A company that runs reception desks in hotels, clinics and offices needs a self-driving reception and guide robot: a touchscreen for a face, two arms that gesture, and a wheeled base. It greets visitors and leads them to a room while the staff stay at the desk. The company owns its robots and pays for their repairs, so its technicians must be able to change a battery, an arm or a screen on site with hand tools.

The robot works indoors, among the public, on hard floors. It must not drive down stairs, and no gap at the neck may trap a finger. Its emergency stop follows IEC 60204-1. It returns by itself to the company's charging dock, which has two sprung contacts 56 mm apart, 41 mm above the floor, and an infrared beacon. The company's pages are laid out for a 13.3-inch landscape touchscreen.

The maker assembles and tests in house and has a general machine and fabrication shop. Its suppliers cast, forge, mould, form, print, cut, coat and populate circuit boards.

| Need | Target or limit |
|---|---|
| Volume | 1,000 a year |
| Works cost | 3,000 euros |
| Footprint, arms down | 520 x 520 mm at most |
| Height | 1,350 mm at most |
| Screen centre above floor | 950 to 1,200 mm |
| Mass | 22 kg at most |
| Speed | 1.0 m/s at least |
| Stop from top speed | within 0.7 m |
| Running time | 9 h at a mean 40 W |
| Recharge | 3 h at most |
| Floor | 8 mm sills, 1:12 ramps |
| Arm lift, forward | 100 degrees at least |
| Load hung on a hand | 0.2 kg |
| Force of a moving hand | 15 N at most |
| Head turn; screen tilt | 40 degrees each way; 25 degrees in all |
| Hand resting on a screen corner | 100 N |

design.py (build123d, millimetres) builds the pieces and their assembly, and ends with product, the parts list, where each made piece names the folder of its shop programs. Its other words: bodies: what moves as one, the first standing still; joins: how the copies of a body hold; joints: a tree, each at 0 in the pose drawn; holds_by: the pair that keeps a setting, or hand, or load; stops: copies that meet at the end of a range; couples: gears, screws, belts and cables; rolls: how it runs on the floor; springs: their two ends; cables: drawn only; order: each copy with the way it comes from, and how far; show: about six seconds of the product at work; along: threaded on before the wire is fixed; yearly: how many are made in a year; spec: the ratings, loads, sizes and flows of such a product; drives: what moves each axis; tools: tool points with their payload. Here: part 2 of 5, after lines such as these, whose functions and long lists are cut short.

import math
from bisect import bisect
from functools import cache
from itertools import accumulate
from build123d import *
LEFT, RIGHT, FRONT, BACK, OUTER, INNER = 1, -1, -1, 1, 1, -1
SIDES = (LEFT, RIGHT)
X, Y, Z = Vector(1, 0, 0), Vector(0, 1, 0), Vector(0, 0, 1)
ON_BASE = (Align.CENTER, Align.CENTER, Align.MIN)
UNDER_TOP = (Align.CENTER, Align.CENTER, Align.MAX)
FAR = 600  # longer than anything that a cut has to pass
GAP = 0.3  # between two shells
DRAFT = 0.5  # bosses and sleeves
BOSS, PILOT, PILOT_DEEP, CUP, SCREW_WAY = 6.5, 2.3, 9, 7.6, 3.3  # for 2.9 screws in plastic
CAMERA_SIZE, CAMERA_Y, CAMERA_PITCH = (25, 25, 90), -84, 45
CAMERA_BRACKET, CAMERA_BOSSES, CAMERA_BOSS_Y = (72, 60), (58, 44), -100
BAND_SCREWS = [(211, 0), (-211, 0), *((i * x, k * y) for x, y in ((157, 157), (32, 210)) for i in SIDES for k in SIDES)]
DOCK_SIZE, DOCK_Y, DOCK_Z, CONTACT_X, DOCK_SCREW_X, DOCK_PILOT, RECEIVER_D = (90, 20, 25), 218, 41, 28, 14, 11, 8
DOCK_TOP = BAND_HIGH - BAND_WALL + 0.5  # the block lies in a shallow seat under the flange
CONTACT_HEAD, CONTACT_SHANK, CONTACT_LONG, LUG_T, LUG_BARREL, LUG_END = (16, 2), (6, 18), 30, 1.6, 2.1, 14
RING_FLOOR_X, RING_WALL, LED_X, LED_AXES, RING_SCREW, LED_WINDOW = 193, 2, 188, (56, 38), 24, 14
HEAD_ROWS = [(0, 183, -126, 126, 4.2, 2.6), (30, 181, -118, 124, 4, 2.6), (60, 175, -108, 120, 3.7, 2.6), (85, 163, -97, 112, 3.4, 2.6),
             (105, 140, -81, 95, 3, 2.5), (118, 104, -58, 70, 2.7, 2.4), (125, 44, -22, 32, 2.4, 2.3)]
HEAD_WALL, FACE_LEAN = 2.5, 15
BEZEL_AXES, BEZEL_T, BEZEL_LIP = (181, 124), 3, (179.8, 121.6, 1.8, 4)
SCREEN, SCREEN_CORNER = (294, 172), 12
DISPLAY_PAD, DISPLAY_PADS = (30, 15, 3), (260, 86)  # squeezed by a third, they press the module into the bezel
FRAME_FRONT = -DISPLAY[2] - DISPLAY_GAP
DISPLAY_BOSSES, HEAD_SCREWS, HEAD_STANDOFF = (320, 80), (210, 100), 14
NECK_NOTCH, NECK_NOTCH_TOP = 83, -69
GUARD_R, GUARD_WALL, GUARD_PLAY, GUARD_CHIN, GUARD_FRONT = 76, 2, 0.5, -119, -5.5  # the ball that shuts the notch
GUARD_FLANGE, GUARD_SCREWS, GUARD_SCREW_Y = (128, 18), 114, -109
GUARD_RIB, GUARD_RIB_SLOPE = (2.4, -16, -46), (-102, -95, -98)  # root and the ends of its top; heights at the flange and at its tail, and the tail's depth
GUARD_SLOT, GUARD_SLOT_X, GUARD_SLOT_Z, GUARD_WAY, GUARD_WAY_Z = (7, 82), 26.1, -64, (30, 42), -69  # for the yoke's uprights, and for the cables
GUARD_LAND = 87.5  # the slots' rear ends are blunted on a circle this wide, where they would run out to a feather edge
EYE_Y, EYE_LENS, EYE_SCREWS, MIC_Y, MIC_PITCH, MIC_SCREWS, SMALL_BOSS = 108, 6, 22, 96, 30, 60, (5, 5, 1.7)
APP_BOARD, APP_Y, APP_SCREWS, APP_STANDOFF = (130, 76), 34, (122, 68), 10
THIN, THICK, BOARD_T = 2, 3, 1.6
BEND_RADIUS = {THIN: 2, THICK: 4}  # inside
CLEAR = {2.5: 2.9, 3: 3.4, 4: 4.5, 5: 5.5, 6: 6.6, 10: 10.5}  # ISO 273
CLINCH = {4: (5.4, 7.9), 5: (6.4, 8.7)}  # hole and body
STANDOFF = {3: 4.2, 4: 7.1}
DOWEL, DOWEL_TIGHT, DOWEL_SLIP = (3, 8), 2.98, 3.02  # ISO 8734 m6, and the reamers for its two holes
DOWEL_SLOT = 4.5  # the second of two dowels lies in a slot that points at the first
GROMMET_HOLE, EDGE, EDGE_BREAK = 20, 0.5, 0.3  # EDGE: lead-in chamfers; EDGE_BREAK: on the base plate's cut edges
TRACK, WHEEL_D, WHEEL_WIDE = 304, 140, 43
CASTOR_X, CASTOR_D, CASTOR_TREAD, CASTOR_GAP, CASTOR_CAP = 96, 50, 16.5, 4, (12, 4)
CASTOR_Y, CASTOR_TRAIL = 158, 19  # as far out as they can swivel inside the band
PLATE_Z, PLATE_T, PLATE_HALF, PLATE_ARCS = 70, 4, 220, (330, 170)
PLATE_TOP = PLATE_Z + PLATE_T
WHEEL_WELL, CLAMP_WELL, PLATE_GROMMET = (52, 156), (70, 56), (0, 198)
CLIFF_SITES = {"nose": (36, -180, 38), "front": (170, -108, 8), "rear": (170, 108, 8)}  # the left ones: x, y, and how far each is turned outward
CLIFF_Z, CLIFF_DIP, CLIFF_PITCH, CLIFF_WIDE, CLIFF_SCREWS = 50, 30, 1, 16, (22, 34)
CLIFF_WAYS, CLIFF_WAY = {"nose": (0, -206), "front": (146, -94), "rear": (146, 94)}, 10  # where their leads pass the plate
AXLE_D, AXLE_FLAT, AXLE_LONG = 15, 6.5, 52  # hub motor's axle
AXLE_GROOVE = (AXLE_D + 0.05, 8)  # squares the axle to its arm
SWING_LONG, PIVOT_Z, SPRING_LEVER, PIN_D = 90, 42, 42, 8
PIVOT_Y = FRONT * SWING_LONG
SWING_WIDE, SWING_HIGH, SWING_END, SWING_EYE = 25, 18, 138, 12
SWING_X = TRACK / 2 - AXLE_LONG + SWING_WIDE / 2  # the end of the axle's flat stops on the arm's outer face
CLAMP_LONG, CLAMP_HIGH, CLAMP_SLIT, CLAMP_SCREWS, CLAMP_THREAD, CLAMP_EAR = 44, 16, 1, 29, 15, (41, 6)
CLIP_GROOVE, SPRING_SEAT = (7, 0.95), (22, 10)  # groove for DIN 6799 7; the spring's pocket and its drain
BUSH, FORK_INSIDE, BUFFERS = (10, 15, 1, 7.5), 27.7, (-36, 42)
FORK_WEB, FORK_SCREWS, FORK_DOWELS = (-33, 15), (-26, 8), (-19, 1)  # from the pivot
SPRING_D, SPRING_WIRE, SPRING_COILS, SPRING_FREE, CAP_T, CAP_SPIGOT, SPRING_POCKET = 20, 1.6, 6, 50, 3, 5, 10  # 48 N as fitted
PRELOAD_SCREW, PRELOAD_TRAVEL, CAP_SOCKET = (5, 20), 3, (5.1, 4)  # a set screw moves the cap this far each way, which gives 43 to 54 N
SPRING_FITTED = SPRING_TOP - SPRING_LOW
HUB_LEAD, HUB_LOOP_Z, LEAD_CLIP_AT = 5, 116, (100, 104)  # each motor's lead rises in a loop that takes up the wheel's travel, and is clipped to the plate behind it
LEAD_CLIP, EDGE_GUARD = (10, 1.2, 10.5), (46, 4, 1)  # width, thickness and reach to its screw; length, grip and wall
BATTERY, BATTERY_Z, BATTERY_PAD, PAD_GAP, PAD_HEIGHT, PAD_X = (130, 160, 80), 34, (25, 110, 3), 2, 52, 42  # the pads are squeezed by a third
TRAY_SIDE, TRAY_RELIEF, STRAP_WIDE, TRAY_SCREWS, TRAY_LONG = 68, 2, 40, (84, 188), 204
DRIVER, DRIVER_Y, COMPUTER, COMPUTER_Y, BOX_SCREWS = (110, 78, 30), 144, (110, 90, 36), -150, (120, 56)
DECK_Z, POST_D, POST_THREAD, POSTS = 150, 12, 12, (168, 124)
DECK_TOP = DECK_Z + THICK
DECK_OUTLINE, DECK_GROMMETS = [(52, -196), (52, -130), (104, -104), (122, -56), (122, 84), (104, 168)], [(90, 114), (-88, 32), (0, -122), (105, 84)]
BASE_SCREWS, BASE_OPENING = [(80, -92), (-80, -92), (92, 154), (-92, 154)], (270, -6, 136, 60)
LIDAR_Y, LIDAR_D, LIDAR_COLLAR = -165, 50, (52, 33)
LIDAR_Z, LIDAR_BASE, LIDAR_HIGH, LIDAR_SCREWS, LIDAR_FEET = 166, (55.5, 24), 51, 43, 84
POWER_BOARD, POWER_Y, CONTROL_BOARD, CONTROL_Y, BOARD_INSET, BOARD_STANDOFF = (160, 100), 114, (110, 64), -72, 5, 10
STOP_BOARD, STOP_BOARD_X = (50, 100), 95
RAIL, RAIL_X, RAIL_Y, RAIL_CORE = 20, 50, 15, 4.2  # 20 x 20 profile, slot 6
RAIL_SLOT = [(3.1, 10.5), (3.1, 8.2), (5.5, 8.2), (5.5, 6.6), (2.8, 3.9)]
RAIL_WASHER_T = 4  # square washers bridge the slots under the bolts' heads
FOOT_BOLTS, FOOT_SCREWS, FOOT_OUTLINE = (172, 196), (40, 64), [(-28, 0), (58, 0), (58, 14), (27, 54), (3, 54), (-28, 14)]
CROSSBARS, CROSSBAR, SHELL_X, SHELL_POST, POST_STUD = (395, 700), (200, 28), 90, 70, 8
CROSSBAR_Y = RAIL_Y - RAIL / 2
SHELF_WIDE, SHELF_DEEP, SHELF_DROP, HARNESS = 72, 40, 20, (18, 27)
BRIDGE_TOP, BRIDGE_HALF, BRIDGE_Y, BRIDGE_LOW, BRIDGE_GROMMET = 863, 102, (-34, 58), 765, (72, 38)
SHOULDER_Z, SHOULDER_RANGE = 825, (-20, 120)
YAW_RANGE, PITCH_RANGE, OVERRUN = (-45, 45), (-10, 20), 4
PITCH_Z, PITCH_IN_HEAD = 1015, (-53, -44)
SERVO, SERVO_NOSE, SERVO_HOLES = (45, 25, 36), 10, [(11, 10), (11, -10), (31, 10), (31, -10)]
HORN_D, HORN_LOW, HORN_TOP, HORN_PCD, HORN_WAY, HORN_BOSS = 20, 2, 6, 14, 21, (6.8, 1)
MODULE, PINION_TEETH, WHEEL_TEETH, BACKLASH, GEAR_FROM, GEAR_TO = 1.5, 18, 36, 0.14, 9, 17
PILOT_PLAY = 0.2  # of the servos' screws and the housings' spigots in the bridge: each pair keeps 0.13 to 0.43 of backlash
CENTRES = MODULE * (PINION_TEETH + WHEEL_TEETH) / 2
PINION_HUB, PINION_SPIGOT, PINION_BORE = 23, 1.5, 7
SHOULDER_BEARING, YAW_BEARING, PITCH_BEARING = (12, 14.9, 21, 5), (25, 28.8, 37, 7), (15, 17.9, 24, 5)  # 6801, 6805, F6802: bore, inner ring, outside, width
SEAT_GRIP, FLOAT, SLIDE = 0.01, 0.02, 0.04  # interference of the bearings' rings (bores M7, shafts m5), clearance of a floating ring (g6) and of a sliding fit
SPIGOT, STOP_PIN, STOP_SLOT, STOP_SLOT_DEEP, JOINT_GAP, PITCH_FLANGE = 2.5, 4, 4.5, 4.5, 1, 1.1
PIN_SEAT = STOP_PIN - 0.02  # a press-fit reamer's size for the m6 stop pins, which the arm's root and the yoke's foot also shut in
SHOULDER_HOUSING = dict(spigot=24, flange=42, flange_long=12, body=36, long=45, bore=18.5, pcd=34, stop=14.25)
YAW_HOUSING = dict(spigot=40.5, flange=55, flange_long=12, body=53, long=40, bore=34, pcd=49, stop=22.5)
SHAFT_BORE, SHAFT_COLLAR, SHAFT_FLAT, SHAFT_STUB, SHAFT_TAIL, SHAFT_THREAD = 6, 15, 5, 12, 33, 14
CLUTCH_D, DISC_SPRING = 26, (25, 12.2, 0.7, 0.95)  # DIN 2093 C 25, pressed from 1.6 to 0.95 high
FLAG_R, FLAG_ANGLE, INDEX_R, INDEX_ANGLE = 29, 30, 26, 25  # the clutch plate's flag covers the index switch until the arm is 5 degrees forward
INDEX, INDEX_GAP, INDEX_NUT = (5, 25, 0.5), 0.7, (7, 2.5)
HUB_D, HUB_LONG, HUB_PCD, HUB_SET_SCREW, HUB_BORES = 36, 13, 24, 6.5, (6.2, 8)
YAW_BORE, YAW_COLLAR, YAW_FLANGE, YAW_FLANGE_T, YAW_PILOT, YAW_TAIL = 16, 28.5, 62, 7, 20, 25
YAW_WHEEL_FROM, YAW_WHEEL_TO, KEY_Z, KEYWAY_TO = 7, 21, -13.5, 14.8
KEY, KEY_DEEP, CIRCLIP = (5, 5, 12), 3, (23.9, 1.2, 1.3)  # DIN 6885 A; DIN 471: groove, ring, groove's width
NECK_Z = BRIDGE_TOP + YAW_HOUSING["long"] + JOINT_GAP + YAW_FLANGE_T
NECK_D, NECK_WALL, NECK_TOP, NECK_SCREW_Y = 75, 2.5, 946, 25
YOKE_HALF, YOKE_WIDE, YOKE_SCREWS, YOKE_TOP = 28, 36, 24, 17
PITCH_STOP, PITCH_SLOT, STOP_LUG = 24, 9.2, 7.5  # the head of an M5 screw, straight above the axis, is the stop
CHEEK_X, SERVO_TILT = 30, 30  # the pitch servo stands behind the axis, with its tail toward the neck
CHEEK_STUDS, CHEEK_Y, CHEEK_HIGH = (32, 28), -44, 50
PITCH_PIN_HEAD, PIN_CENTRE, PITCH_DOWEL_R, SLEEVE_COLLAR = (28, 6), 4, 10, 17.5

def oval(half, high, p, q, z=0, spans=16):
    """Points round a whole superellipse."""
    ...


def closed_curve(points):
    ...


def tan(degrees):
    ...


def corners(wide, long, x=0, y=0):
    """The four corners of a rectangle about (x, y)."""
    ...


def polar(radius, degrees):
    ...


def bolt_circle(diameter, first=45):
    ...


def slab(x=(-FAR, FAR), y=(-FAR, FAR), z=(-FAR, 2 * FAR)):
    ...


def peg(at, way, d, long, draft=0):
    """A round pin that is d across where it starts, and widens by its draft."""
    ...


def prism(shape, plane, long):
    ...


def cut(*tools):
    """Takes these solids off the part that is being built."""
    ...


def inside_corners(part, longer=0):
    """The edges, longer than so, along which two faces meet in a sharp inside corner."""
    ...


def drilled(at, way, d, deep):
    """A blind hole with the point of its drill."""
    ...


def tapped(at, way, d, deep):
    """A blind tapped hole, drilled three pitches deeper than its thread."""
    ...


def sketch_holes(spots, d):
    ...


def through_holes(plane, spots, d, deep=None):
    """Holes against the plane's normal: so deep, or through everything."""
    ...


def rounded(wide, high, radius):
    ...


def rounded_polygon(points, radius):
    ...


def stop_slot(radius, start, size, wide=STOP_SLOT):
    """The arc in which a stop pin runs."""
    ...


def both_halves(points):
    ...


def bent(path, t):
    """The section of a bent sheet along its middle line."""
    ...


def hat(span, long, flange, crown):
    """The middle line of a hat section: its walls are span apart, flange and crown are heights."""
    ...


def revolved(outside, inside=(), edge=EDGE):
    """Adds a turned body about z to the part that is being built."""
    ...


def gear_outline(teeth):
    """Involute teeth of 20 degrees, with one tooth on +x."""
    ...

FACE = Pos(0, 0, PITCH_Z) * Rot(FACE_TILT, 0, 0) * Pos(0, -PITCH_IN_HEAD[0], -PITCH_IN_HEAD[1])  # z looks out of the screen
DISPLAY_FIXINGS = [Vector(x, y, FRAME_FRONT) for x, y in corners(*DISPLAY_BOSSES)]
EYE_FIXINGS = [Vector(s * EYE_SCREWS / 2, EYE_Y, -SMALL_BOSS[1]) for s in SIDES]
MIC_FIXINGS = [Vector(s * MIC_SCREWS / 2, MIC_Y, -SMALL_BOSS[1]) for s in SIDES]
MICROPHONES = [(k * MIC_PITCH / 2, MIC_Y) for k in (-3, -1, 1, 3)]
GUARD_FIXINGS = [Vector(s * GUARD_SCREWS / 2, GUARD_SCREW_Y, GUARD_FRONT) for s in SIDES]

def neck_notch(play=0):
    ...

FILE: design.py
def make_bezel():
    def outline(half, high, z=0):
        return closed_curve(oval(half, high, *HEAD_ROWS[0][4:], z))

    with BuildPart() as bezel:
        extrude(Face(outline(*BEZEL_AXES)), BEZEL_T, dir=Z)
        fillet(bezel.edges().group_by(Axis.Z)[-1], BEZEL_T / 2)
        half, high, wall, deep = BEZEL_LIP
        add(Solid.make_loft([outline(half, high, 1), outline(half - 0.2, high - 0.2, -deep)]) - Solid.make_loft([outline(half - wall, high - wall, 2), outline(half - wall + 0.2, high - wall + 0.2, -deep - 1)]))
        extrude(rounded(SCREEN[0] + 2 * GAP, SCREEN[1] + 2 * GAP, SCREEN_CORNER + GAP), BEZEL_T, mode=Mode.SUBTRACT)
        for spots, d, pilot in ((DISPLAY_FIXINGS + GUARD_FIXINGS, BOSS, PILOT), (EYE_FIXINGS + MIC_FIXINGS, SMALL_BOSS[0], SMALL_BOSS[2])):
            add([peg(at, Z, d, 1 - at.Z, DRAFT) for at in spots])
            cut(*(peg(at, Z, pilot, 1 - at.Z, -DRAFT) for at in spots))
        cut(peg((0, EYE_Y, 0), Z, EYE_LENS + GAP, BEZEL_T), *(peg(at, Z, 1.2, BEZEL_T) for at in MICROPHONES))
    return bezel.part


def guard_form(depth):
    """The guard as a solid, depth under its outer face: a ball about the pitch axis, which runs out into a flat chin."""
    with BuildPart() as form:
        with Locations(Plane((0, *PITCH_IN_HEAD), x_dir=Y, z_dir=X)):
            Sphere(GUARD_R - depth)
        add(slab(y=(GUARD_CHIN + depth, 0), z=(PITCH_IN_HEAD[1] + depth, FAR)))
    return form.part


def guard_ribs():
    """Two ribs that stiffen the guard and stand under the pitch bracket's cheeks, which take a push from below."""
    (root, fore, aft), (at_flange, at_tail, tail) = GUARD_RIB, GUARD_RIB_SLOPE
    low, top, front = PITCH_IN_HEAD[0] - GUARD_R, CHEEK_Y - CHEEK_HIGH / 2, GUARD_FRONT - GUARD_WALL / 2
    with BuildPart() as ribs:
        with BuildSketch(Plane.ZX.offset(low)):
            with Locations(*((tail / 2, s * (CHEEK_X + THIN)) for s in SIDES)):  # clear of the slots
                Rectangle(FAR / 4, root)
        extrude(amount=top - low, taper=DRAFT)
        with BuildSketch(Plane.YZ):
            Polygon((low, front), (low, tail), (at_tail, tail), (top, aft), (top, fore), (at_flange, front), align=None)
        extrude(amount=NECK_NOTCH, both=True, mode=Mode.INTERSECT)
        add(guard_form(GUARD_WALL / 2), mode=Mode.INTERSECT)
    return ribs.part


def make_neck_guard():
    """Nods with the head close over the sleeve's rim, so that no gap opens for a finger."""
    long, high = GUARD_FLANGE
    with BuildPart() as guard:
        add(guard_form(0) & neck_notch(GUARD_PLAY))
        cut(guard_form(GUARD_WALL), slab(z=(GUARD_FRONT - GUARD_WALL / 2, FAR)))
        with BuildSketch(Plane.ZX.offset(GUARD_CHIN)):
            with Locations((GUARD_FRONT - GUARD_WALL / 2, 0)):
                Rectangle(GUARD_WALL + high * tan(DRAFT), long)
        extrude(amount=high, taper=DRAFT)
        add(guard_ribs())
        fillet(inside_corners(guard.part, longer=7.5), GUARD_WALL / 2)  # roots of the ribs and the flange
        with BuildSketch(Plane.ZX):
            with Locations(*((GUARD_SLOT_Z, s * GUARD_SLOT_X) for s in SIDES)):
                RectangleRounded(GUARD_SLOT[1], GUARD_SLOT[0], 1)
            with Locations((GUARD_WAY_Z, 0)):
                RectangleRounded(GUARD_WAY[1], GUARD_WAY[0], 12)
        extrude(amount=-FAR / 4, mode=Mode.SUBTRACT)
        with BuildSketch(Plane((0, PITCH_IN_HEAD[0], GUARD_SLOT_Z - GUARD_SLOT[1] / 2))):
            with Locations(*((s * GUARD_SLOT_X, -GUARD_R / 2) for s in SIDES)):
                Rectangle(GUARD_SLOT[0], GUARD_R)
            Circle(GUARD_LAND / 2, mode=Mode.SUBTRACT)
        extrude(amount=GUARD_WALL, both=True, mode=Mode.SUBTRACT)
        with BuildSketch():  # it hangs on its screws in slots that open downward, which the mould forms without slides
            with Locations(*((at.X, at.Y - high / 2) for at in GUARD_FIXINGS)):
                SlotCenterToCenter(high, SCREW_WAY, rotation=90)
        extrude(amount=2 * GUARD_FRONT, mode=Mode.SUBTRACT)
    return guard.part


def neck_form(depth):
    with BuildPart() as form:
        add(peg((0, 0, depth), Z, NECK_D - 1.2 - 2 * depth, NECK_TOP - NECK_Z, 2 * DRAFT))
        fillet(form.edges().sort_by(Axis.Z)[0], NECK_WALL / 2)
    return form.part


def make_neck_sleeve():
    with BuildPart() as sleeve:
        add(neck_form(0))
        cut(neck_form(NECK_WALL))
        with BuildSketch():  # the yoke stands on the shaft's flange through the floor
            RectangleRounded(2 * YOKE_HALF + 1, YOKE_WIDE + 1, 1)
            with Locations((0, NECK_SCREW_Y), (0, -NECK_SCREW_Y)):
                Circle(CLEAR[3] / 2)
        extrude(amount=2 * NECK_WALL, mode=Mode.SUBTRACT)
    return sleeve.part


# ---------------------------------------------------------------- chassis and spine

FORK_FIXINGS, FORK_PINS = ([(s * SWING_X, PIVOT_Y + y) for s in SIDES for y in ys] for ys in (FORK_SCREWS, FORK_DOWELS))
STRAP_FIXINGS = [(0, s * TRAY_SCREWS[1] / 2) for s in SIDES]
BOX_FIXINGS = corners(*BOX_SCREWS, 0, DRIVER_Y) + corners(*BOX_SCREWS, 0, COMPUTER_Y)
SPRINGS = [(s * SWING_X, PIVOT_Y + SPRING_LEVER) for s in SIDES]
CASTORS = corners(2 * CASTOR_X, 2 * CASTOR_Y)
CLIFFS = [Plane((s * x, y, PLATE_Z), x_dir=(s * tan(turn), math.copysign(1, y), 0), z_dir=Z).location for s in SIDES for x, y, turn in CLIFF_SITES.values()]  # x is the way that each looks
CLIFF_FIXINGS = [tuple((frame * Pos(x, 0)).position)[:2] for frame in CLIFFS for x in CLIFF_SCREWS]
CLIFF_GROMMETS = sorted({(s * x, y) for s in SIDES for x, y in CLIFF_WAYS.values()}, reverse=True)
CLIP_FIXINGS = [(s * (LEAD_CLIP_AT[0] + LEAD_CLIP[2]), LEAD_CLIP_AT[1]) for s in SIDES]
PLATE_THREADS = FORK_FIXINGS + corners(*TRAY_SCREWS) + STRAP_FIXINGS + BOX_FIXINGS + CLIFF_FIXINGS + CLIP_FIXINGS
FOOT_FIXINGS = corners(*FOOT_SCREWS, 0, RAIL_Y)
LIDAR_FIXINGS = [(s * LIDAR_FEET / 2, LIDAR_Y) for s in SIDES]
TRAY_WIDE, TRAY_SPAN = (side + 2 * PAD_GAP + THIN for side in BATTERY[:2])  # between the middles of its walls
TRAY_FLOOR = BATTERY_Z - PAD_GAP - THIN


def board_holes(size, x=0, y=0):
    """At the corners; a long board also rests on the middle of its long edges."""
    long, wide = (side - 2 * BOARD_INSET for side in size)
    return corners(long, wide, x, y) + ([(x, y + s * wide / 2) for s in SIDES] if long > 100 else [])


BOARD_FIXINGS = board_holes(POWER_BOARD, y=POWER_Y) + board_holes(CONTROL_BOARD, y=CONTROL_Y) + board_holes(STOP_BOARD, x=STOP_BOARD_X)
DECK_NUTS = FOOT_FIXINGS + LIDAR_FIXINGS + BASE_SCREWS


def make_base_plate():
    side, corner = PLATE_ARCS
    with BuildPart() as plate:
        with BuildSketch() as flat:
            Circle(side)
            for at in bolt_circle(2 * (side - PLATE_HALF), 0):
                with Locations(at):
                    Circle(side, mode=Mode.INTERSECT)
            fillet(flat.vertices().filter_by(lambda v: abs(abs(v.X) - abs(v.Y)) < 1), corner)
            with BuildSketch(mode=Mode.PRIVATE) as wells:
                for s in SIDES:
                    with Locations((s * (TRACK / 2 + 1), 0)):
                        Rectangle(*WHEEL_WELL)
                    with Locations((s * SWING_X, 0)):
                        Rectangle(*CLAMP_WELL)
                Rectangle(TRAY_WIDE + THIN, TRAY_SPAN + THIN)  # stands well clear of the pack
                fillet(wells.vertices(), 4)
                with Locations((0, DRIVER_Y), (0, COMPUTER_Y)):  # air and lightening under the two boxes
                    RectangleRounded(96, 56, 10)
            add(wells.sketch, mode=Mode.SUBTRACT)
            sketch_holes(CASTORS, CLEAR[10])
            sketch_holes(corners(*POSTS), CLEAR[5])
            sketch_holes(BAND_SCREWS, SCREW_WAY)
            sketch_holes([PLATE_GROMMET], GROMMET_HOLE)
            sketch_holes(CLIFF_GROMMETS, CLIFF_WAY)
            sketch_holes(PLATE_THREADS, 4)  # tapped
            sketch_holes(SPRINGS, PRELOAD_SCREW[0])  # tapped
            sketch_holes(FORK_PINS, DOWEL_TIGHT)  # reamed
        extrude(amount=PLATE_T)
    return plate.part


CLIFF_EYE = Plane((0, 0, CLIFF_Z - PLATE_Z), x_dir=Y, z_dir=X - Z * tan(CLIFF_DIP))  # in the middle of the bracket's leg; z is the line of sight


def make_cliff_bracket():
    """From the plate's underside, above the sensor. Its foot lies ahead of its leg, and shades the sensor."""
    bend = (-CLIFF_EYE.origin.Z - THIN / 2) * tan(CLIFF_DIP)
    with BuildPart() as bracket:
        with BuildSketch(Plane.XZ):
            add(bent([(0, CLIFF_EYE.origin.Z), (bend, -THIN / 2), (CLIFF_SCREWS[1], -THIN / 2)], THIN))
        extrude(amount=CLIFF_WIDE / 2, both=True)
        with Locations(CLIFF_EYE, Pos(CLIFF_SCREWS[1], 0, -THIN / 2)):
            Cylinder(CLIFF_WIDE / 2, THIN)
        through_holes(CLIFF_EYE, [(0, 0)], RECEIVER_D + PILOT_PLAY)
        through_holes(Plane.XY, [(x, 0) for x in CLIFF_SCREWS], CLEAR[4])
    return bracket.part


def make_battery_tray():
    """A box with a closed floor, which hangs from the plate by the flanges of its end walls."""
    floor, side = TRAY_FLOOR - PLATE_Z + THIN / 2, TRAY_SIDE - PLATE_Z
    flat_wide, flat_long = (span - THIN - 2 * BEND_RADIUS[THIN] for span in (TRAY_WIDE, TRAY_SPAN))
    with BuildPart() as tray:
        with Locations((0, 0, floor)):
            Box(flat_wide, flat_long, THIN)
        with BuildSketch(Plane.YZ):
            add(bent(hat(TRAY_SPAN, TRAY_LONG, -THIN / 2, floor), THIN))
        extrude(amount=flat_wide / 2 - TRAY_RELIEF, both=True)
        with BuildSketch(Plane.XZ):
            add(bent([(-TRAY_WIDE / 2, side), (-TRAY_WIDE / 2, floor), (TRAY_WIDE / 2, floor), (TRAY_WIDE / 2, side)], THIN))
        extrude(amount=flat_long / 2 - TRAY_RELIEF, both=True)
        through_holes(Plane.XY, corners(*TRAY_SCREWS) + STRAP_FIXINGS, CLEAR[4])
    return tray.part


def make_battery_strap():
    with BuildPart() as strap:
        with BuildSketch(Plane.YZ):
            add(bent(hat(TRAY_SPAN, TRAY_LONG, THIN / 2, BATTERY_Z + BATTERY[2] + PAD_GAP - PLATE_TOP + THIN / 2), THIN))
        extrude(amount=STRAP_WIDE / 2, both=True)
        through_holes(Plane.XY, STRAP_FIXINGS, CLEAR[4])
    return strap.part


def make_battery_pad():
    with BuildPart() as pad:
        Box(*BATTERY_PAD, align=ON_BASE)
    return pad.part


def dowel_slot():
    with BuildSketch() as slot:
        with Locations((0, FORK_DOWELS[0])):
            SlotOverall(DOWEL_SLOT, DOWEL_SLIP, rotation=90)
    return slot.sketch


def make_pivot_fork():
    """From the face that lies on the plate, above the pivot; it hangs upside down. Two dowels, one in a hole and one in a slot, set the wheel's toe."""
    half, pin, (front, rear) = FORK_INSIDE / 2 + THICK / 2, PLATE_Z - PIVOT_Z, FORK_WEB
    with BuildPart() as fork:
        with BuildSketch(Plane.XZ):
            add(bent([(-half, pin + 12), (-half, THICK / 2), (half, THICK / 2), (half, pin + 12)], THICK))
        extrude(amount=40, both=True)
        with BuildSketch(Plane.YZ):
            add(rounded_polygon([(front, -8), (rear, -8), (rear, pin / 2), (SWING_EYE, pin + 10), (-SWING_EYE, pin + 10), (front, pin / 2)], 5))
        extrude(amount=FORK_INSIDE, both=True, mode=Mode.INTERSECT)
        through_holes(Plane.YZ, [(0, pin)], PIN_D)  # reamed in line
        through_holes(Plane.XY, [(0, y) for y in FORK_SCREWS], CLEAR[4])
        through_holes(Plane.XY, [(0, FORK_DOWELS[1])], DOWEL_SLIP)  # reamed in the same jig
        extrude(dowel_slot(), THICK, mode=Mode.SUBTRACT)  # milled
    return fork.part


PAD_Z = WHEEL_D / 2 - AXLE_FLAT - PIVOT_Z  # the groove's floor, on which the axle's flat lies, above the pivot
PAD_TOP, PAD_ENDS = PAD_Z + AXLE_GROOVE[1], (SWING_LONG - CLAMP_LONG / 2, SWING_LONG + CLAMP_LONG / 2)
SWING_OUTLINE = [(-SWING_EYE, SWING_HIGH / 2), (-SWING_EYE, -SWING_HIGH / 2), (PAD_ENDS[1], -SWING_HIGH / 2), (SWING_END, 0), (SWING_END, SWING_HIGH / 2),
                 (PAD_ENDS[1], SWING_HIGH / 2), (PAD_ENDS[1], PAD_TOP), (PAD_ENDS[0], PAD_TOP), (PAD_ENDS[0], SWING_HIGH / 2)]


def swing_side():
    with BuildSketch(Plane.YZ) as side:
        Polygon(*SWING_OUTLINE, align=None)
        fillet([side.vertices().sort_by_distance(SWING_OUTLINE[k])[0] for k in (0, 1, 5, 8)], 8)
    return side.sketch


def make_swing_arm():
    """About its pivot; its far end is the stop for a rising wheel."""
    with BuildPart() as swing:
        extrude(swing_side(), SWING_WIDE / 2, both=True)
        with Locations((0, SWING_LONG, PAD_Z)):
            Box(SWING_WIDE, *AXLE_GROOVE, align=ON_BASE, mode=Mode.SUBTRACT)
        with Locations(Plane.YZ.offset(SWING_WIDE / 2), Plane.YZ.offset(-SWING_WIDE / 2).reverse()):
            CounterSinkHole(BUSH[0] / 2, BUSH[0] / 2 + EDGE, counter_sink_angle=90)
        with Locations((0, SPRING_LEVER, SWING_HIGH / 2)):
            CounterBoreHole(SPRING_SEAT[1] / 2, SPRING_SEAT[0] / 2, SPRING_POCKET)
        cut(*(tapped((0, SWING_LONG + s * CLAMP_SCREWS / 2, PAD_TOP), -Z, 6, CLAMP_THREAD) for s in SIDES))
    return swing.part


CLAMP_LOW = AXLE_GROOVE[1] - AXLE_FLAT + CLAMP_SLIT
CLAMP_TOP = CLAMP_LOW + CLAMP_HIGH


def make_axle_clamp():
    """About the axle; its ear reaches forward over the plate, and is the stop for a dropping wheel."""
    half, (reach, t) = CLAMP_LONG / 2, CLAMP_EAR
    with BuildPart() as clamp:
        with BuildSketch(Plane.YZ) as side:
            Polygon((-half, CLAMP_LOW), (half, CLAMP_LOW), (half, CLAMP_TOP), (-reach, CLAMP_TOP), (-reach, CLAMP_TOP - t), (-half, CLAMP_TOP - t), align=None)
            fillet(side.vertices().sort_by_distance((-half, CLAMP_TOP - t))[0], 7)
            with Locations((0, -0.05)):
                Circle(AXLE_D / 2 + 0.05, mode=Mode.SUBTRACT)
        extrude(amount=SWING_WIDE / 2, both=True)
        through_holes(Plane.XY, [(0, s * CLAMP_SCREWS / 2) for s in SIDES], CLEAR[6])
    return clamp.part


FORK_OUTSIDE = FORK_INSIDE + 2 * THICK
CLIP_AT = FORK_OUTSIDE + 0.5


def make_pivot_pin():
    d, (groove, wide) = PIN_D - SLIDE, CLIP_GROOVE
    with BuildPart() as pin:
        revolved([(12, -2.5, 0), (d, 0, CLIP_AT), (groove, CLIP_AT, CLIP_AT + wide), (d, CLIP_AT + wide, CLIP_AT + 3.5)], edge=0)
        chamfer([pin.edges().filter_by(GeomType.CIRCLE).sort_by(Axis.Z)[k] for k in (0, -1)], EDGE)
    return pin.part


def make_spring_cap():
    with BuildPart() as cap:
        revolved([(SPRING_D - 2 * SPRING_WIRE - 1, -CAP_SPIGOT, 0), (SPRING_D, 0, CAP_T)])
        with Locations((0, 0, CAP_T)):  # the set screw's tip stands in here
            CounterSinkHole(CAP_SOCKET[0] / 2, CAP_SOCKET[0] / 2 + EDGE, CAP_SOCKET[1], 90)
    return cap.part


def make_wheel_spring():
    with BuildPart() as spring:
        revolved([(SPRING_D, 0, SPRING_FITTED)], [(SPRING_D - 2 * SPRING_WIRE, 0, SPRING_FITTED)], edge=0)
    return spring.part


def make_deck_post():
    long = DECK_Z - PLATE_TOP
    with BuildPart() as post:
        revolved([(POST_D, 0, long)])
        cut(tapped((0, 0, 0), Z, 5, POST_THREAD), tapped((0, 0, long), -Z, 5, POST_THREAD))
    return post.part


def make_deck():
    with BuildPart() as deck:
        with BuildSketch():
            add(rounded_polygon(both_halves(DECK_OUTLINE), 8))
            with Locations((0, POWER_Y)):
                RectangleRounded(124, 72, 10, mode=Mode.SUBTRACT)
            with Locations((0, CONTROL_Y)):
                RectangleRounded(70, 56, 10, mode=Mode.SUBTRACT)
            sketch_holes([(0, LIDAR_Y)], 44)
            sketch_holes(DECK_GROMMETS, GROMMET_HOLE)
            sketch_holes(corners(*POSTS) + [(s * RAIL_X, RAIL_Y) for s in SIDES], CLEAR[5])
            sketch_holes(DECK_NUTS, CLINCH[4][0])
            sketch_holes(BOARD_FIXINGS, STANDOFF[3])
        extrude(amount=THICK)
    return deck.part


def make_lidar_bracket():
    with BuildPart() as bracket:
        with BuildSketch(Plane.XZ):
            add(bent(hat(LIDAR_BASE[0] + 8.5, LIDAR_FEET + 14, THIN / 2, LIDAR_Z - DECK_TOP - THIN / 2), THIN))
        extrude(amount=28, both=True)
        through_holes(Plane.XY, corners(LIDAR_SCREWS, LIDAR_SCREWS), CLEAR[2.5])
        through_holes(Plane.XY, [(x, 0) for x, y in LIDAR_FIXINGS], CLEAR[4])
    return bracket.part


def make_spine_foot():
    half = RAIL_X - RAIL / 2 - THICK / 2
    with BuildPart() as foot:
        with BuildSketch(Plane.XZ):
            add(bent([(-half, 60), (-half, THICK / 2), (half, THICK / 2), (half, 60)], THICK))
        extrude(amount=60, both=True)
        with BuildSketch(Plane.YZ):
            add(rounded_polygon([(y, z or -8) for y, z in FOOT_OUTLINE], 5))
        extrude(amount=RAIL_X, both=True, mode=Mode.INTERSECT)
        through_holes(Plane.YZ, [(RAIL_Y, z - DECK_TOP) for z in FOOT_BOLTS], CLINCH[5][0])
        through_holes(Plane.XY, FOOT_FIXINGS, CLEAR[4])
    return foot.part


RAIL_LONG = BRIDGE_TOP - THICK - DECK_TOP


def rail_section():
    with BuildSketch() as section:
        RectangleRounded(RAIL, RAIL, 1)
        with PolarLocations(0, 4):
            Polygon(*both_halves(RAIL_SLOT[::-1]), align=None, mode=Mode.SUBTRACT)
        Circle(RAIL_CORE / 2, mode=Mode.SUBTRACT)
    return section.sketch

def make_spine_rail():
    with BuildPart() as rail:
        extrude(rail_section(), RAIL_LONG)
        cut(peg((0, 0, 0), Z, 5, POST_THREAD), peg((0, 0, RAIL_LONG), -Z, 5, POST_THREAD))  # tapped
        through_holes(Plane.YZ, [(0, z - DECK_TOP) for z in FOOT_BOLTS], CLEAR[5])
        through_holes(Plane.XZ, [(0, z - DECK_TOP) for z in CROSSBARS], CLEAR[5])
    return rail.part


def make_rail_washer():
    with BuildPart() as washer:
        with BuildSketch():
            RectangleRounded(RAIL, RAIL, 2)
            sketch_holes([(0, 0)], CLEAR[5])
        extrude(amount=RAIL_WASHER_T)
    return washer.part


def make_crossbar():
    """About the middle of the face that lies on the rails; its shelf guides the harness between them."""
    long, high = CROSSBAR
    with BuildPart() as bar:
        with BuildSketch(Plane.XZ):
            RectangleRounded(long, high, 6)
        extrude(amount=THICK)
        with BuildSketch(Plane.YZ):
            add(bent([(-THICK / 2, 0), (-THICK / 2, -SHELF_DROP - THICK / 2), (SHELF_DEEP, -SHELF_DROP - THICK / 2)], THICK))
        extrude(amount=SHELF_WIDE / 2, both=True)
        for x, d in ((RAIL_X, CLINCH[5][0]), (SHELL_X, CLEAR[4])):
            through_holes(Plane.XZ, [(s * x, 0) for s in SIDES], d)
        through_holes(Plane.XY, [(s * HARNESS[0], HARNESS[1] - CROSSBAR_Y) for s in SIDES], GROMMET_HOLE)
    return bar.part


def make_camera_bracket():
    """From the ends of its bosses."""
    long, high = CAMERA_BRACKET
    with BuildPart() as bracket:
        with BuildSketch(Plane.XZ):
            add(bent(hat(CAMERA_SIZE[0] + 4 * THIN, long, THIN / 2, CAMERA_Y - CAMERA_BOSS_Y + THIN / 2), THIN))
        extrude(amount=high / 2, both=True)
        through_holes(Plane.XY, corners(*CAMERA_BOSSES), SCREW_WAY)
        through_holes(Plane.XY, [(0, s * CAMERA_PITCH / 2) for s in SIDES], CLEAR[3])
    return bracket.part


def make_dock_block():
    """About the middle of the contacts' line."""
    wide, deep, high = DOCK_SIZE
    top = DOCK_TOP - DOCK_Z
    with BuildPart() as block:
        with Locations((0, 0, top)):
            Box(wide, deep, high, align=UNDER_TOP)
        through_holes(Plane.XZ, [(s * CONTACT_X, 0) for s in SIDES], CONTACT_SHANK[0] + 0.2)
        through_holes(Plane.XZ, [(0, 0)], RECEIVER_D)  # tapped
        cut(*(drilled((s * DOCK_SCREW_X, 0, top), -Z, PILOT, DOCK_PILOT) for s in SIDES))
    return block.part


def make_dock_contact():
    with BuildPart() as contact:  # its end is threaded M4
        d, long = CONTACT_SHANK
        revolved([(4, -CONTACT_LONG, -long), (d, -long, 0), (CONTACT_HEAD[0], 0, CONTACT_HEAD[1])])
    return contact.part


# ---------------------------------------------------------------- shoulder and neck drives
# Each drive is drawn from the outer face of the bridge, with its housing toward +z and its gears toward -z.

SHOULDER_MIDDLE = sum(SHOULDER_RANGE) / 2


def shoulder_frame(side):
    return Plane((side * BRIDGE_HALF, 0, SHOULDER_Z), x_dir=Y, z_dir=X * side).location


def servo_frame(unit, side):
    return unit * Pos(0, -side * CENTRES, 0) * Rot(180, 0, 0)


YAW_FRAME = Pos(0, 0, BRIDGE_TOP)
UNITS = [shoulder_frame(LEFT), shoulder_frame(RIGHT), YAW_FRAME]
HOUSINGS = [shoulder_frame(s) * Rot(0, 0, 180 - s * SHOULDER_MIDDLE) for s in SIDES] + [YAW_FRAME * Rot(0, 0, 180)]
HOUSING_SIZES = [SHOULDER_HOUSING, SHOULDER_HOUSING, YAW_HOUSING]
GEARED_SERVOS = [servo_frame(unit, side) for unit, side in zip(UNITS, (LEFT, RIGHT, RIGHT))]
INDEXES = [shoulder_frame(s) * Pos(*polar(INDEX_R, 180 + s * INDEX_ANGLE)) for s in SIDES]
PITCH_FRAME = Plane((CHEEK_X + THICK + THIN - GEAR_FROM, 0, PITCH_Z), x_dir=-Plane(FACE).z_dir, z_dir=-X).location  # its clutch lies against the head's left cheek
PITCH_SERVO = Plane((YOKE_HALF - THICK, CENTRES, PITCH_Z), x_dir=-Z - Y * tan(SERVO_TILT), z_dir=X).location


def make_bridge():
    """In its place on the spine."""
    half, top = BRIDGE_HALF - THICK / 2, BRIDGE_TOP - THICK / 2
    front, rear = BRIDGE_Y
    with BuildPart() as bridge:
        with BuildSketch(Plane.XZ):
            add(bent([(-half, BRIDGE_LOW), (-half, top), (half, top), (half, BRIDGE_LOW)], THICK))
        extrude(amount=rear, both=True)
        with BuildSketch(Plane.YZ):
            add(rounded_polygon([(front, BRIDGE_TOP + 10), (front, SHOULDER_Z - 10), (-16, BRIDGE_LOW + 1), (39, BRIDGE_LOW + 1), (rear, BRIDGE_TOP - 18), (rear, BRIDGE_TOP + 10)], 6))
        extrude(amount=2 * BRIDGE_HALF, both=True, mode=Mode.INTERSECT)
        for housing, size, servo in zip(HOUSINGS, HOUSING_SIZES, GEARED_SERVOS):
            through_holes(Plane(housing), [(0, 0)], size["spigot"] + PILOT_PLAY, THICK)
            through_holes(Plane(housing), bolt_circle(size["pcd"]), CLEAR[3], THICK)
            through_holes(Plane(servo).offset(THICK), [(0, 0)], HORN_WAY, THICK)
            through_holes(Plane(servo).offset(THICK), SERVO_HOLES, 2.5 + PILOT_PLAY, THICK)
        for index in INDEXES:
            through_holes(Plane(index), [(0, 0)], INDEX[0] + PILOT_PLAY, THICK)
        through_holes(Plane.XY.offset(BRIDGE_TOP), [(s * RAIL_X, RAIL_Y) for s in SIDES], CLEAR[5], THICK)
        through_holes(Plane.XY.offset(BRIDGE_TOP), [BRIDGE_GROMMET], GROMMET_HOLE, THICK)
    return bridge.part


def stop_arc(travel):
    """Half the angle of the slot in which the stop pin runs."""
    return (travel[1] - travel[0]) / 2 + OVERRUN


def add_housing(size, bearing, travel):
    """Two bearing seats with a shoulder between them, four tapped holes, and the stop's slot about +x."""
    seat, wide, long = bearing[2] - SEAT_GRIP, bearing[3], size["long"]
    revolved([(size["spigot"], -SPIGOT, 0), (size["flange"], 0, size["flange_long"]), (size["body"], size["flange_long"], long)],
             [(seat, -SPIGOT, wide - SPIGOT), (size["bore"], wide - SPIGOT, long - wide), (seat, long - wide, long)], edge=0.4)
    cut(*(tapped(at, Z, 3, 7) for at in bolt_circle(size["pcd"])))
    cut(prism(stop_slot(size["stop"], -stop_arc(travel), 2 * stop_arc(travel)), Plane.XY.offset(long - STOP_SLOT_DEEP), STOP_SLOT_DEEP))


def make_shoulder_housing():
    with BuildPart() as housing:
        add_housing(SHOULDER_HOUSING, SHOULDER_BEARING, SHOULDER_RANGE)
    return housing.part


def make_yaw_housing():
    with BuildPart() as housing:
        add_housing(YAW_HOUSING, YAW_BEARING, YAW_RANGE)
    return housing.part


SHAFT_END = SHOULDER_HOUSING["long"] + JOINT_GAP + SHAFT_STUB
SHAFT_FLATS = [(-SHAFT_TAIL, THIN + 1 - GEAR_FROM), (SHAFT_END - SHAFT_STUB + 2, SHAFT_END)]  # for the clutch plates, and for the hub's set screw


def bearing_seat(bearing, tail, long):
    """Only the ring next to the collar is tight, and a short taper leads it on; the other one floats."""
    d, wide = bearing[0], bearing[3]
    return [(d - FLOAT, -tail, long - wide - 2), (d + SEAT_GRIP, long - wide, long)]


def make_shoulder_shaft():
    d, long = SHOULDER_BEARING[0], SHOULDER_HOUSING["long"]
    with BuildPart() as shaft:  # its tail is threaded M12 x 1
        revolved([*bearing_seat(SHOULDER_BEARING, SHAFT_TAIL, long), (SHAFT_COLLAR, long, long + JOINT_GAP), (d - SLIDE, long + JOINT_GAP, SHAFT_END)], [(SHAFT_BORE, -SHAFT_TAIL, SHAFT_END)])
        cut(*(slab((SHAFT_FLAT, d), z=ends) for ends in SHAFT_FLATS))
    return shaft.part


def spacer(bore, outside, long):
    with BuildPart() as ring:
        revolved([(outside, 0, long)], [(bore + 0.1, 0, long)], edge=0.3)
    return ring.part


def make_bearing_spacer():
    return spacer(SHOULDER_BEARING[0], SHAFT_COLLAR, SHOULDER_HOUSING["long"] + SPIGOT - 2 * SHOULDER_BEARING[3])


def make_clutch_spacer():
    return spacer(SHOULDER_BEARING[0], SHAFT_COLLAR, GEAR_FROM - THIN - SPIGOT)


def make_yaw_spacer():
    return spacer(YAW_BEARING[0], YAW_COLLAR, YAW_WHEEL_FROM - SPIGOT)


def make_clutch_plate():
    with BuildPart() as plate:
        with BuildSketch():
            with BuildLine():  # the flag, which turns with the arm however far the clutch has slipped
                rim = CenterArc((0, 0), FLAG_R, 180 - FLAG_ANGLE, 2 * FLAG_ANGLE)
                Polyline(rim @ 1, (0, 0), rim @ 0)
            make_face()
            Circle(CLUTCH_D / 2)
            Circle(SHOULDER_BEARING[0] / 2 + 0.15, mode=Mode.SUBTRACT)
            with Locations((SHAFT_FLAT + 0.1 + 2, 0)):  # drives on the shaft's flat
                Rectangle(4, 9)
        extrude(amount=THIN)
    return plate.part


def make_arm_hub():
    with BuildPart() as hub:
        revolved([(HUB_D, 0, HUB_LONG)], [(SHOULDER_BEARING[0], 0, HUB_LONG)])
        with Locations(Plane.XY.reverse()), Locations(*bolt_circle(HUB_PCD)):
            CounterBoreHole(CLEAR[3] / 2, HUB_BORES[0] / 2, HUB_BORES[1])
        cut(peg((0, 0, HUB_SET_SCREW), X, 4, HUB_D))  # tapped
        through_holes(Plane.XY, [(-SHOULDER_HOUSING["stop"], 0)], PIN_SEAT)  # reamed
    return hub.part


def add_gear(teeth, low, high):
    extrude(Plane.XY.offset(low) * gear_outline(teeth), high - low, dir=Z)


def make_pinion():
    """On the servo's horn, which its hub is centred on."""
    with BuildPart() as pinion:
        add_gear(PINION_TEETH, GEAR_FROM, GEAR_TO)
        add(peg((0, 0, HORN_TOP - PINION_SPIGOT), Z, PINION_HUB, GEAR_FROM - HORN_TOP + PINION_SPIGOT))
        cut(peg((0, 0, HORN_TOP), -Z, HORN_D + 0.1, PINION_SPIGOT))
        through_holes(Plane.XY, [(0, 0)], PINION_BORE)  # way to the horn's own screw
        through_holes(Plane.XY, bolt_circle(HORN_PCD), CLEAR[3])
    return pinion.part


def add_wheel_bore(bore, low, high):
    with Locations(Plane.XY.offset(high), Plane.XY.offset(low).reverse()):
        CounterSinkHole(bore / 2, bore / 2 + EDGE, counter_sink_angle=90)


def make_shoulder_wheel():
    with BuildPart() as wheel:
        add_gear(WHEEL_TEETH, -GEAR_TO, -GEAR_FROM)
        add_wheel_bore(SHOULDER_BEARING[0] + 0.1, -GEAR_TO, -GEAR_FROM)
    return wheel.part


def make_yaw_wheel():
    with BuildPart() as wheel:
        add_gear(WHEEL_TEETH, -YAW_WHEEL_TO, -YAW_WHEEL_FROM)
        add_wheel_bore(YAW_BEARING[0], -YAW_WHEEL_TO, -YAW_WHEEL_FROM)
        cut(slab((0, KEYWAY_TO), (-KEY[0] / 2, KEY[0] / 2)))
    return wheel.part


def make_yaw_shaft():
    d, long, top = YAW_BEARING[0], YAW_HOUSING["long"], NECK_Z - BRIDGE_TOP
    groove, ring, wide = CIRCLIP
    with BuildPart() as shaft:
        revolved([*bearing_seat(YAW_BEARING, YAW_TAIL, long), (YAW_COLLAR, long, long + JOINT_GAP), (YAW_FLANGE, long + JOINT_GAP, top), (YAW_PILOT, top, top + 2)], [(YAW_BORE, -YAW_TAIL, top + 2)])
        cut(peg((0, 0, -YAW_WHEEL_TO), -Z, d + 1, wide) - peg((0, 0, -YAW_WHEEL_TO), -Z, groove, wide))
        with BuildSketch(Plane.YZ.offset(d / 2 - KEY_DEEP)):
            with Locations((0, KEY_Z)):
                SlotOverall(KEY[2], KEY[0], rotation=90)
        extrude(amount=KEY_DEEP, mode=Mode.SUBTRACT)
        flange = Plane.XY.offset(top)
        through_holes(flange, corners(YOKE_SCREWS, YOKE_SCREWS), 4, YAW_FLANGE_T)  # tapped
        through_holes(flange, [(0, s * NECK_SCREW_Y) for s in SIDES], 3, YAW_FLANGE_T)  # tapped
        through_holes(flange, [(-YAW_HOUSING["stop"], 0)], PIN_SEAT, YAW_FLANGE_T)  # reamed
    return shaft.part


def add_yoke_half(side, outline):
    """About the pitch axis, with the seat of one of its bearings; its foot stands on the yaw shaft's flange, against the pilot."""
    half, foot = side * (YOKE_HALF - THICK / 2), NECK_Z - PITCH_Z
    extrude(Plane.XZ * bent([(half, 40), (half, foot + THICK / 2), (side * EDGE, foot + THICK / 2)], THICK), 60, both=True)
    extrude(Plane.YZ * rounded_polygon([(-YOKE_WIDE / 2, foot - 10), (YOKE_WIDE / 2, foot - 10), *outline, (-YOKE_WIDE / 2, YOKE_TOP)], 3), 2 * YOKE_HALF, both=True, mode=Mode.INTERSECT)
    through_holes(Plane.XY, [(0, 0)], YAW_PILOT + 0.3)
    through_holes(Plane.XY, [at for at in corners(YOKE_SCREWS, YOKE_SCREWS) if at[0] * side > 0], CLEAR[4])
    through_holes(Plane.YZ, [(0, 0)], PITCH_BEARING[2] - SEAT_GRIP)  # reamed


def make_servo_upright():
    servo = Plane(Pos(0, 0, -PITCH_Z) * PITCH_SERVO)
    with BuildPart() as upright:
        add_yoke_half(LEFT, [(YOKE_WIDE / 2, -48), (38, -37), (56, -6), (56, 8), (47, YOKE_TOP)])
        through_holes(servo, [(0, 0)], HORN_WAY)
        through_holes(servo, SERVO_HOLES, 2.5 + PILOT_PLAY)
    return upright.part


def make_bearing_upright():
    with BuildPart() as upright:
        add_yoke_half(RIGHT, [(YOKE_WIDE / 2, YOKE_TOP), (STOP_LUG, PITCH_STOP + STOP_LUG), (-STOP_LUG, PITCH_STOP + STOP_LUG)])
        through_holes(Plane.YZ, [(0, PITCH_STOP)], CLINCH[5][0])
    return upright.part


def make_pitch_sleeve():
    """From the middle of the yoke, where the two meet: they carry the clutch's squeeze from cheek to cheek, past the bearings."""
    collar = YOKE_HALF + PITCH_FLANGE
    with BuildPart() as sleeve:
        revolved([(PITCH_BEARING[0] - FLOAT, 0, collar), (SLEEVE_COLLAR, collar, CHEEK_X)], [(SHOULDER_BEARING[0], 0, CHEEK_X)], edge=0.3)
    return sleeve.part


PITCH_PIN = PITCH_FRAME.position.X + CHEEK_X + THICK  # where its head lies on the right cheek


def make_pitch_pin():
    """The head's axle, through both cheeks. Its tail is a shoulder shaft's, with flat and M12 x 1 thread; a dowel in its head turns the right cheek."""
    d, (head, high) = SHOULDER_BEARING[0], PITCH_PIN_HEAD
    with BuildPart() as pin:
        revolved([(d - FLOAT, -SHAFT_TAIL, PITCH_PIN), (head, PITCH_PIN, PITCH_PIN + high)])
        cut(slab((SHAFT_FLAT, d), z=SHAFT_FLATS[0]))
        with Locations((0, 0, -SHAFT_TAIL)):  # centre hole
            Cone(PIN_CENTRE / 2, 0, PIN_CENTRE / 2, align=ON_BASE, mode=Mode.SUBTRACT)
        through_holes(Plane.XY.offset(PITCH_PIN + high), [(-PITCH_DOWEL_R, 0)], DOWEL_TIGHT, high)  # reamed
    return pin.part


# ---------------------------------------------------------------- head frame, drawn from the back of the bezel

FRAME_Z = FRAME_FRONT - THICK  # the back of the display plate
CHEEK_FIXINGS = corners(*CHEEK_STUDS, 0, CHEEK_Y)
APP_FIXINGS = corners(*APP_SCREWS, 0, APP_Y)


def make_display_plate():
    ear, rise = DISPLAY_BOSSES[0] / 2 + 6, DISPLAY_BOSSES[1] / 2 + 7
    with BuildPart() as plate:
        with BuildSketch():
            add(rounded_polygon(both_halves([(70, -74), (ear, -rise), (ear, rise), (70, 78)]), 5))
            with Locations((118, 0), (-118, 0)):  # the display's lead comes through here
                RectangleRounded(76, 66, 10, mode=Mode.SUBTRACT)
            with Locations((0, APP_Y)):
                RectangleRounded(100, 60, 10, mode=Mode.SUBTRACT)
            sketch_holes(corners(*DISPLAY_BOSSES), SCREW_WAY)
            sketch_holes(corners(*HEAD_SCREWS), STANDOFF[4])
            sketch_holes(APP_FIXINGS, STANDOFF[3])
            sketch_holes(CHEEK_FIXINGS, 4)  # for press-in studs
        extrude(amount=THICK)
    return plate.part


def make_display_pad():
    with BuildPart() as pad:
        Box(*DISPLAY_PAD, align=ON_BASE)
    return pad.part


CHEEKS = Plane((0, *PITCH_IN_HEAD), x_dir=Y, z_dir=X)  # x up the face, y out of it


def make_pitch_bracket():
    half, web = CHEEK_X + THICK / 2, FRAME_Z - THICK / 2
    low, high, reach = (CHEEK_Y - PITCH_IN_HEAD[0] - CHEEK_HIGH / 2, CHEEK_Y - PITCH_IN_HEAD[0] + CHEEK_HIGH / 2, FAR / 10)
    with BuildPart() as bracket:
        with BuildSketch(Plane.XZ):
            add(bent([(-half, -70), (-half, web), (half, web), (half, -70)], THICK))
        extrude(amount=80, both=True)
        with BuildSketch(CHEEKS):
            add(rounded_polygon([(low, reach), (low, -14), (high, -14), (high, reach)], 12))
        extrude(amount=2 * CHEEK_X, both=True, mode=Mode.INTERSECT)
        through_holes(Plane.XY, CHEEK_FIXINGS, CLEAR[4])
        through_holes(CHEEKS, [(0, 0)], SHOULDER_BEARING[0])  # reamed in line
        through_holes(CHEEKS.offset(-CHEEK_X), [(0, PITCH_DOWEL_R)], DOWEL_SLIP, THICK)  # reamed
        cut(prism(stop_slot(PITCH_STOP, FACE_LEAN + PITCH_RANGE[0] - OVERRUN, 2 * stop_arc(PITCH_RANGE), PITCH_SLOT), CHEEKS.offset(-CHEEK_X), -THICK))
    return bracket.part


# ---------------------------------------------------------------- circuit boards


def bare_board(size):
    with BuildPart() as board:
        with BuildSketch():
            RectangleRounded(*size, 3)
            sketch_holes(board_holes(size), 3.2)
        extrude(amount=BOARD_T)
    return board.part


def make_power_board():
    return bare_board(POWER_BOARD)


def make_control_board():
    return bare_board(CONTROL_BOARD)


def make_stop_board():
    return bare_board(STOP_BOARD)


def make_led_board():
    with BuildPart() as board:
        with BuildSketch():
            Ellipse(*LED_AXES)
            sketch_holes([(s * RING_SCREW, 0) for s in SIDES], 3.2)
        extrude(amount=BOARD_T)
    return board.part


# ---------------------------------------------------------------- standard parts

CAP_HEADS = {2.5: (4.5, 2), 3: (5.5, 2.5), 4: (7, 3), 5: (8.5, 4), 6: (10, 5)}  # ISO 4762: head and key
PAN_HEADS = {2.2: (4.2, 1.8), 2.9: (5.5, 2.4)}  # diameter and height
NUTS = {4: (7, 3.2), 5: (8, 2.5), 8: (13, 4), 10: (16, 8.4), 12: (18, 6)}  # across flats and height
CLINCH_SHANK, CLINCH_BODY, NUT_PANEL = 0.9, 2, 2  # panel nuts are drawn on a panel of this thickness


def add_hexagon(flats, low, high, mode=Mode.ADD):
    with BuildSketch(Plane.XY.offset(low), mode=Mode.PRIVATE) as section:
        RegularPolygon(flats / 2, 6, major_radius=False)
    extrude(section.sketch, high - low, mode=mode)


@cache
def make_cap_screw(d, long):
    head, key = CAP_HEADS[d]
    with BuildPart() as screw:
        revolved([(d, -long, 0), (head, 0, d)], edge=0.2)
        add_hexagon(key, d / 2, d, Mode.SUBTRACT)
    return screw.part


@cache
def make_button_screw(long):
    with BuildPart() as screw:  # ISO 7380 M4
        revolved([(4, -long, 0), (7.6, 0, 2.2)], edge=0)
        fillet(screw.edges().sort_by(Axis.Z)[-1], 1.9)
        add_hexagon(2.5, 0.8, 2.2, Mode.SUBTRACT)
    return screw.part


@cache
def make_tapping_screw(d, long):
    head, high = PAN_HEADS[d]
    with BuildPart() as screw:
        revolved([(d, -long, 0), (head, 0, high)], edge=0)
        chamfer([screw.edges().sort_by(Axis.Z)[k] for k in (0, -1)], d / 3)
        with Locations((0, 0, high)), PolarLocations(0, 2, angular_range=180):
            Box(d, d / 4, high / 2, align=UNDER_TOP, mode=Mode.SUBTRACT)
    return screw.part


@cache
def make_set_screw(d, long):
    with BuildPart() as screw:
        revolved([(d, -long, 0)], edge=0.4)
        add_hexagon(d / 2, -2.5, 0, Mode.SUBTRACT)
    return screw.part


@cache
def make_panel_nut(low, high):
    with BuildPart() as nut:  # M16 x 1
        add_hexagon(18, low, high)
        Hole(8.04)
    return nut.part


@cache
def make_nut(d, collar=0):
    flats, high = NUTS[d]
    with BuildPart() as nut:
        add_hexagon(flats, 0, high)
        if collar:
            Cylinder(flats / 2 - 0.3, high + collar, align=ON_BASE)
        Hole(d / 2)
    return nut.part


@cache
def make_sleeve(outside, bore, low, high):
    """Inserts, standoffs and the rings of ball bearings."""
    with BuildPart() as sleeve:
        revolved([(outside, low, high)], [(bore, low, high)], edge=0)
    return sleeve.part


def make_inner_ring(bearing):
    return make_sleeve(bearing[1], bearing[0], 0, bearing[3])


def make_outer_ring(bearing):
    return make_sleeve(bearing[2], bearing[1] + 0.5, 0, bearing[3])


def make_flanged_ring():
    bore, ring, outside, wide = PITCH_BEARING
    with BuildPart() as flanged:
        revolved([(outside + 2, 0, PITCH_FLANGE), (outside, PITCH_FLANGE, wide)], [(ring + 0.5, 0, wide)], edge=0)
    return flanged.part


@cache
def make_clinch_nut(d):
    with BuildPart() as nut:
        revolved([(CLINCH[d][0], -CLINCH_SHANK, 0), (CLINCH[d][1], 0, CLINCH_BODY)], [(d, -CLINCH_SHANK, CLINCH_BODY)], edge=0)
    return nut.part


@cache
def make_pin(d, long):
    """Dowels and press-in studs."""
    with BuildPart() as pin:
        revolved([(d, 0, long)], edge=0.3)
    return pin.part


@cache
def make_shell_post():
    with BuildPart() as post:
        add_hexagon(7, 0, SHELL_POST)
        Cylinder(2, POST_STUD, align=UNDER_TOP)
        cut(peg((0, 0, SHELL_POST), -Z, 4, 10))
    return post.part


@cache
def make_e_clip():
    with BuildPart() as clip:  # DIN 6799 7
        with BuildSketch():
            Circle(7)
            Circle(3.5, mode=Mode.SUBTRACT)
            Polygon((0, -2.6), (7, -3.6), (7, 3.6), (0, 2.6), align=None, mode=Mode.SUBTRACT)
        extrude(amount=0.9)
    return clip.part


def make_circlip():
    groove, ring, _ = CIRCLIP
    with BuildPart() as clip:
        with BuildSketch():
            with Locations((-0.6, 0)):
                Circle(groove / 2 + 2.4)
            with Locations((14, 2.8), (14, -2.8)):
                Circle(2.6)
                Circle(1, mode=Mode.SUBTRACT)
            Circle(groove / 2, mode=Mode.SUBTRACT)
            Rectangle(40, 1, align=(Align.MIN, Align.CENTER), mode=Mode.SUBTRACT)
        extrude(amount=ring)
    return clip.part


def make_key():
    with BuildPart() as key:
        with BuildSketch():
            SlotOverall(KEY[2], KEY[0])
        extrude(amount=KEY[1])
    return key.part


@cache
def make_disc_spring():
    outside, bore, t, high = DISC_SPRING
    with BuildPart() as spring:
        with BuildSketch(Plane.XZ):
            Polygon((outside / 2, 0), (outside / 2, t), (bore / 2, high), (bore / 2, high - t), align=None)
        revolve(axis=Axis.Z)
    return spring.part


@cache
def make_pivot_bush():
    outside, flange, t, long = BUSH
    with BuildPart() as bush:
        revolved([(outside, t - long, 0), (flange, 0, t)], [(PIN_D + 0.04, t - long, t)], edge=0)
    return bush.part


@cache
def make_buffer():
    with BuildPart() as foot:
        Cone(4.2, 5, 3, align=UNDER_TOP)
    return foot.part


@cache
def make_grommet(panel, d=GROMMET_HOLE):
    hole, bore = d / 2, d / 2 - 1.5
    with BuildPart() as grommet:
        with BuildSketch(Plane.XZ):  # a flange in front of the panel, a barb behind it
            Polygon((bore, 1.5), (bore, -panel - 3), (hole - 0.5, -panel - 3), (hole + 0.5, -panel), (hole, -panel), (hole, 0), (hole + 2, 0), (hole + 2, 1.5), align=None)
        revolve(axis=Axis.Z)
        with PolarLocations(hole, 8):  # slits between its fingers
            Box(5, 1.5, panel + 3, align=UNDER_TOP, mode=Mode.SUBTRACT)
    return grommet.part


@cache
def make_edge_guard():
    """A channel on the plate's edge, which looks along +x."""
    long, grip, wall = EDGE_GUARD
    with BuildPart() as guard:
        with BuildSketch(Plane.XZ):
            with Locations(((wall - grip) / 2, 0)):
                RectangleRounded(grip + wall, PLATE_T + 2 * wall, 0.9 * wall)
            Rectangle(grip, PLATE_T, align=(Align.MAX, Align.CENTER), mode=Mode.SUBTRACT)
        extrude(amount=long / 2, both=True)
    return guard.part


@cache
def make_lead_clip():
    """A P-clip, drawn shut. The lead runs along y, and its legs point along +x."""
    wide, t, reach = LEAD_CLIP
    with BuildPart() as clip:
        with BuildSketch(Plane.XZ):
            Rectangle(reach + wide / 2, 2 * t, align=Align.MIN)
            with Locations((0, HUB_LEAD / 2 + t)):
                Circle(HUB_LEAD / 2 + t)
                Circle(HUB_LEAD / 2, mode=Mode.SUBTRACT)
        extrude(amount=wide / 2, both=True)
        through_holes(Plane.XY, [(reach, 0)], CLEAR[4])
    return clip.part


@cache
def make_ring_terminal():
    with BuildPart() as lug:
        with BuildSketch():
            with Locations((3, 0)):
                SlotOverall(14, 8)
            Circle(2.15, mode=Mode.SUBTRACT)
        extrude(amount=LUG_T)
        add(peg((7, 0, LUG_BARREL), X, 2 * LUG_BARREL + 0.1, LUG_END - 7) & slab(z=(0, FAR)))
        cut(peg((LUG_END, 0, LUG_BARREL), -X, 2.6, 6))
    return lug.part


# ---------------------------------------------------------------- bought units unless they say so

RIM_D, STATOR, CASTOR_PIN, CASTOR_AXLE, CASTOR_NECK = 116, (98, 24), 10, 6, (51, 64)


@cache
def make_hub_stator():
    """About the middle of the wheel; z points outward, and the flat lies on +x."""
    with BuildPart() as axle:
        half = STATOR[1] / 2
        revolved([(AXLE_D, -AXLE_LONG, -half), (STATOR[0], -half, half), (AXLE_D, half, WHEEL_WIDE / 2 - 4)])
        cut(slab((AXLE_FLAT, AXLE_D), z=(-AXLE_LONG, SWING_WIDE - AXLE_LONG)), peg((0, 0, -AXLE_LONG), Z, 7, 10))
    return axle.part


@cache
def make_hub_rotor():
    half = WHEEL_WIDE / 2
    with BuildPart() as rotor:
        revolved([(RIM_D, -half, half)], edge=1)
        cut(peg((0, 0, -half), Z, AXLE_D + 0.1, WHEEL_WIDE - 3.9), peg((0, 0, -STATOR[1] / 2 - 3), Z, STATOR[0] + 1, STATOR[1] + 6))
        cut(*(peg((0, 0, s * half), -Z * s, RIM_D - 12, 2) - peg((0, 0, s * half), -Z * s, 40, 2) for s in SIDES))
    return rotor.part
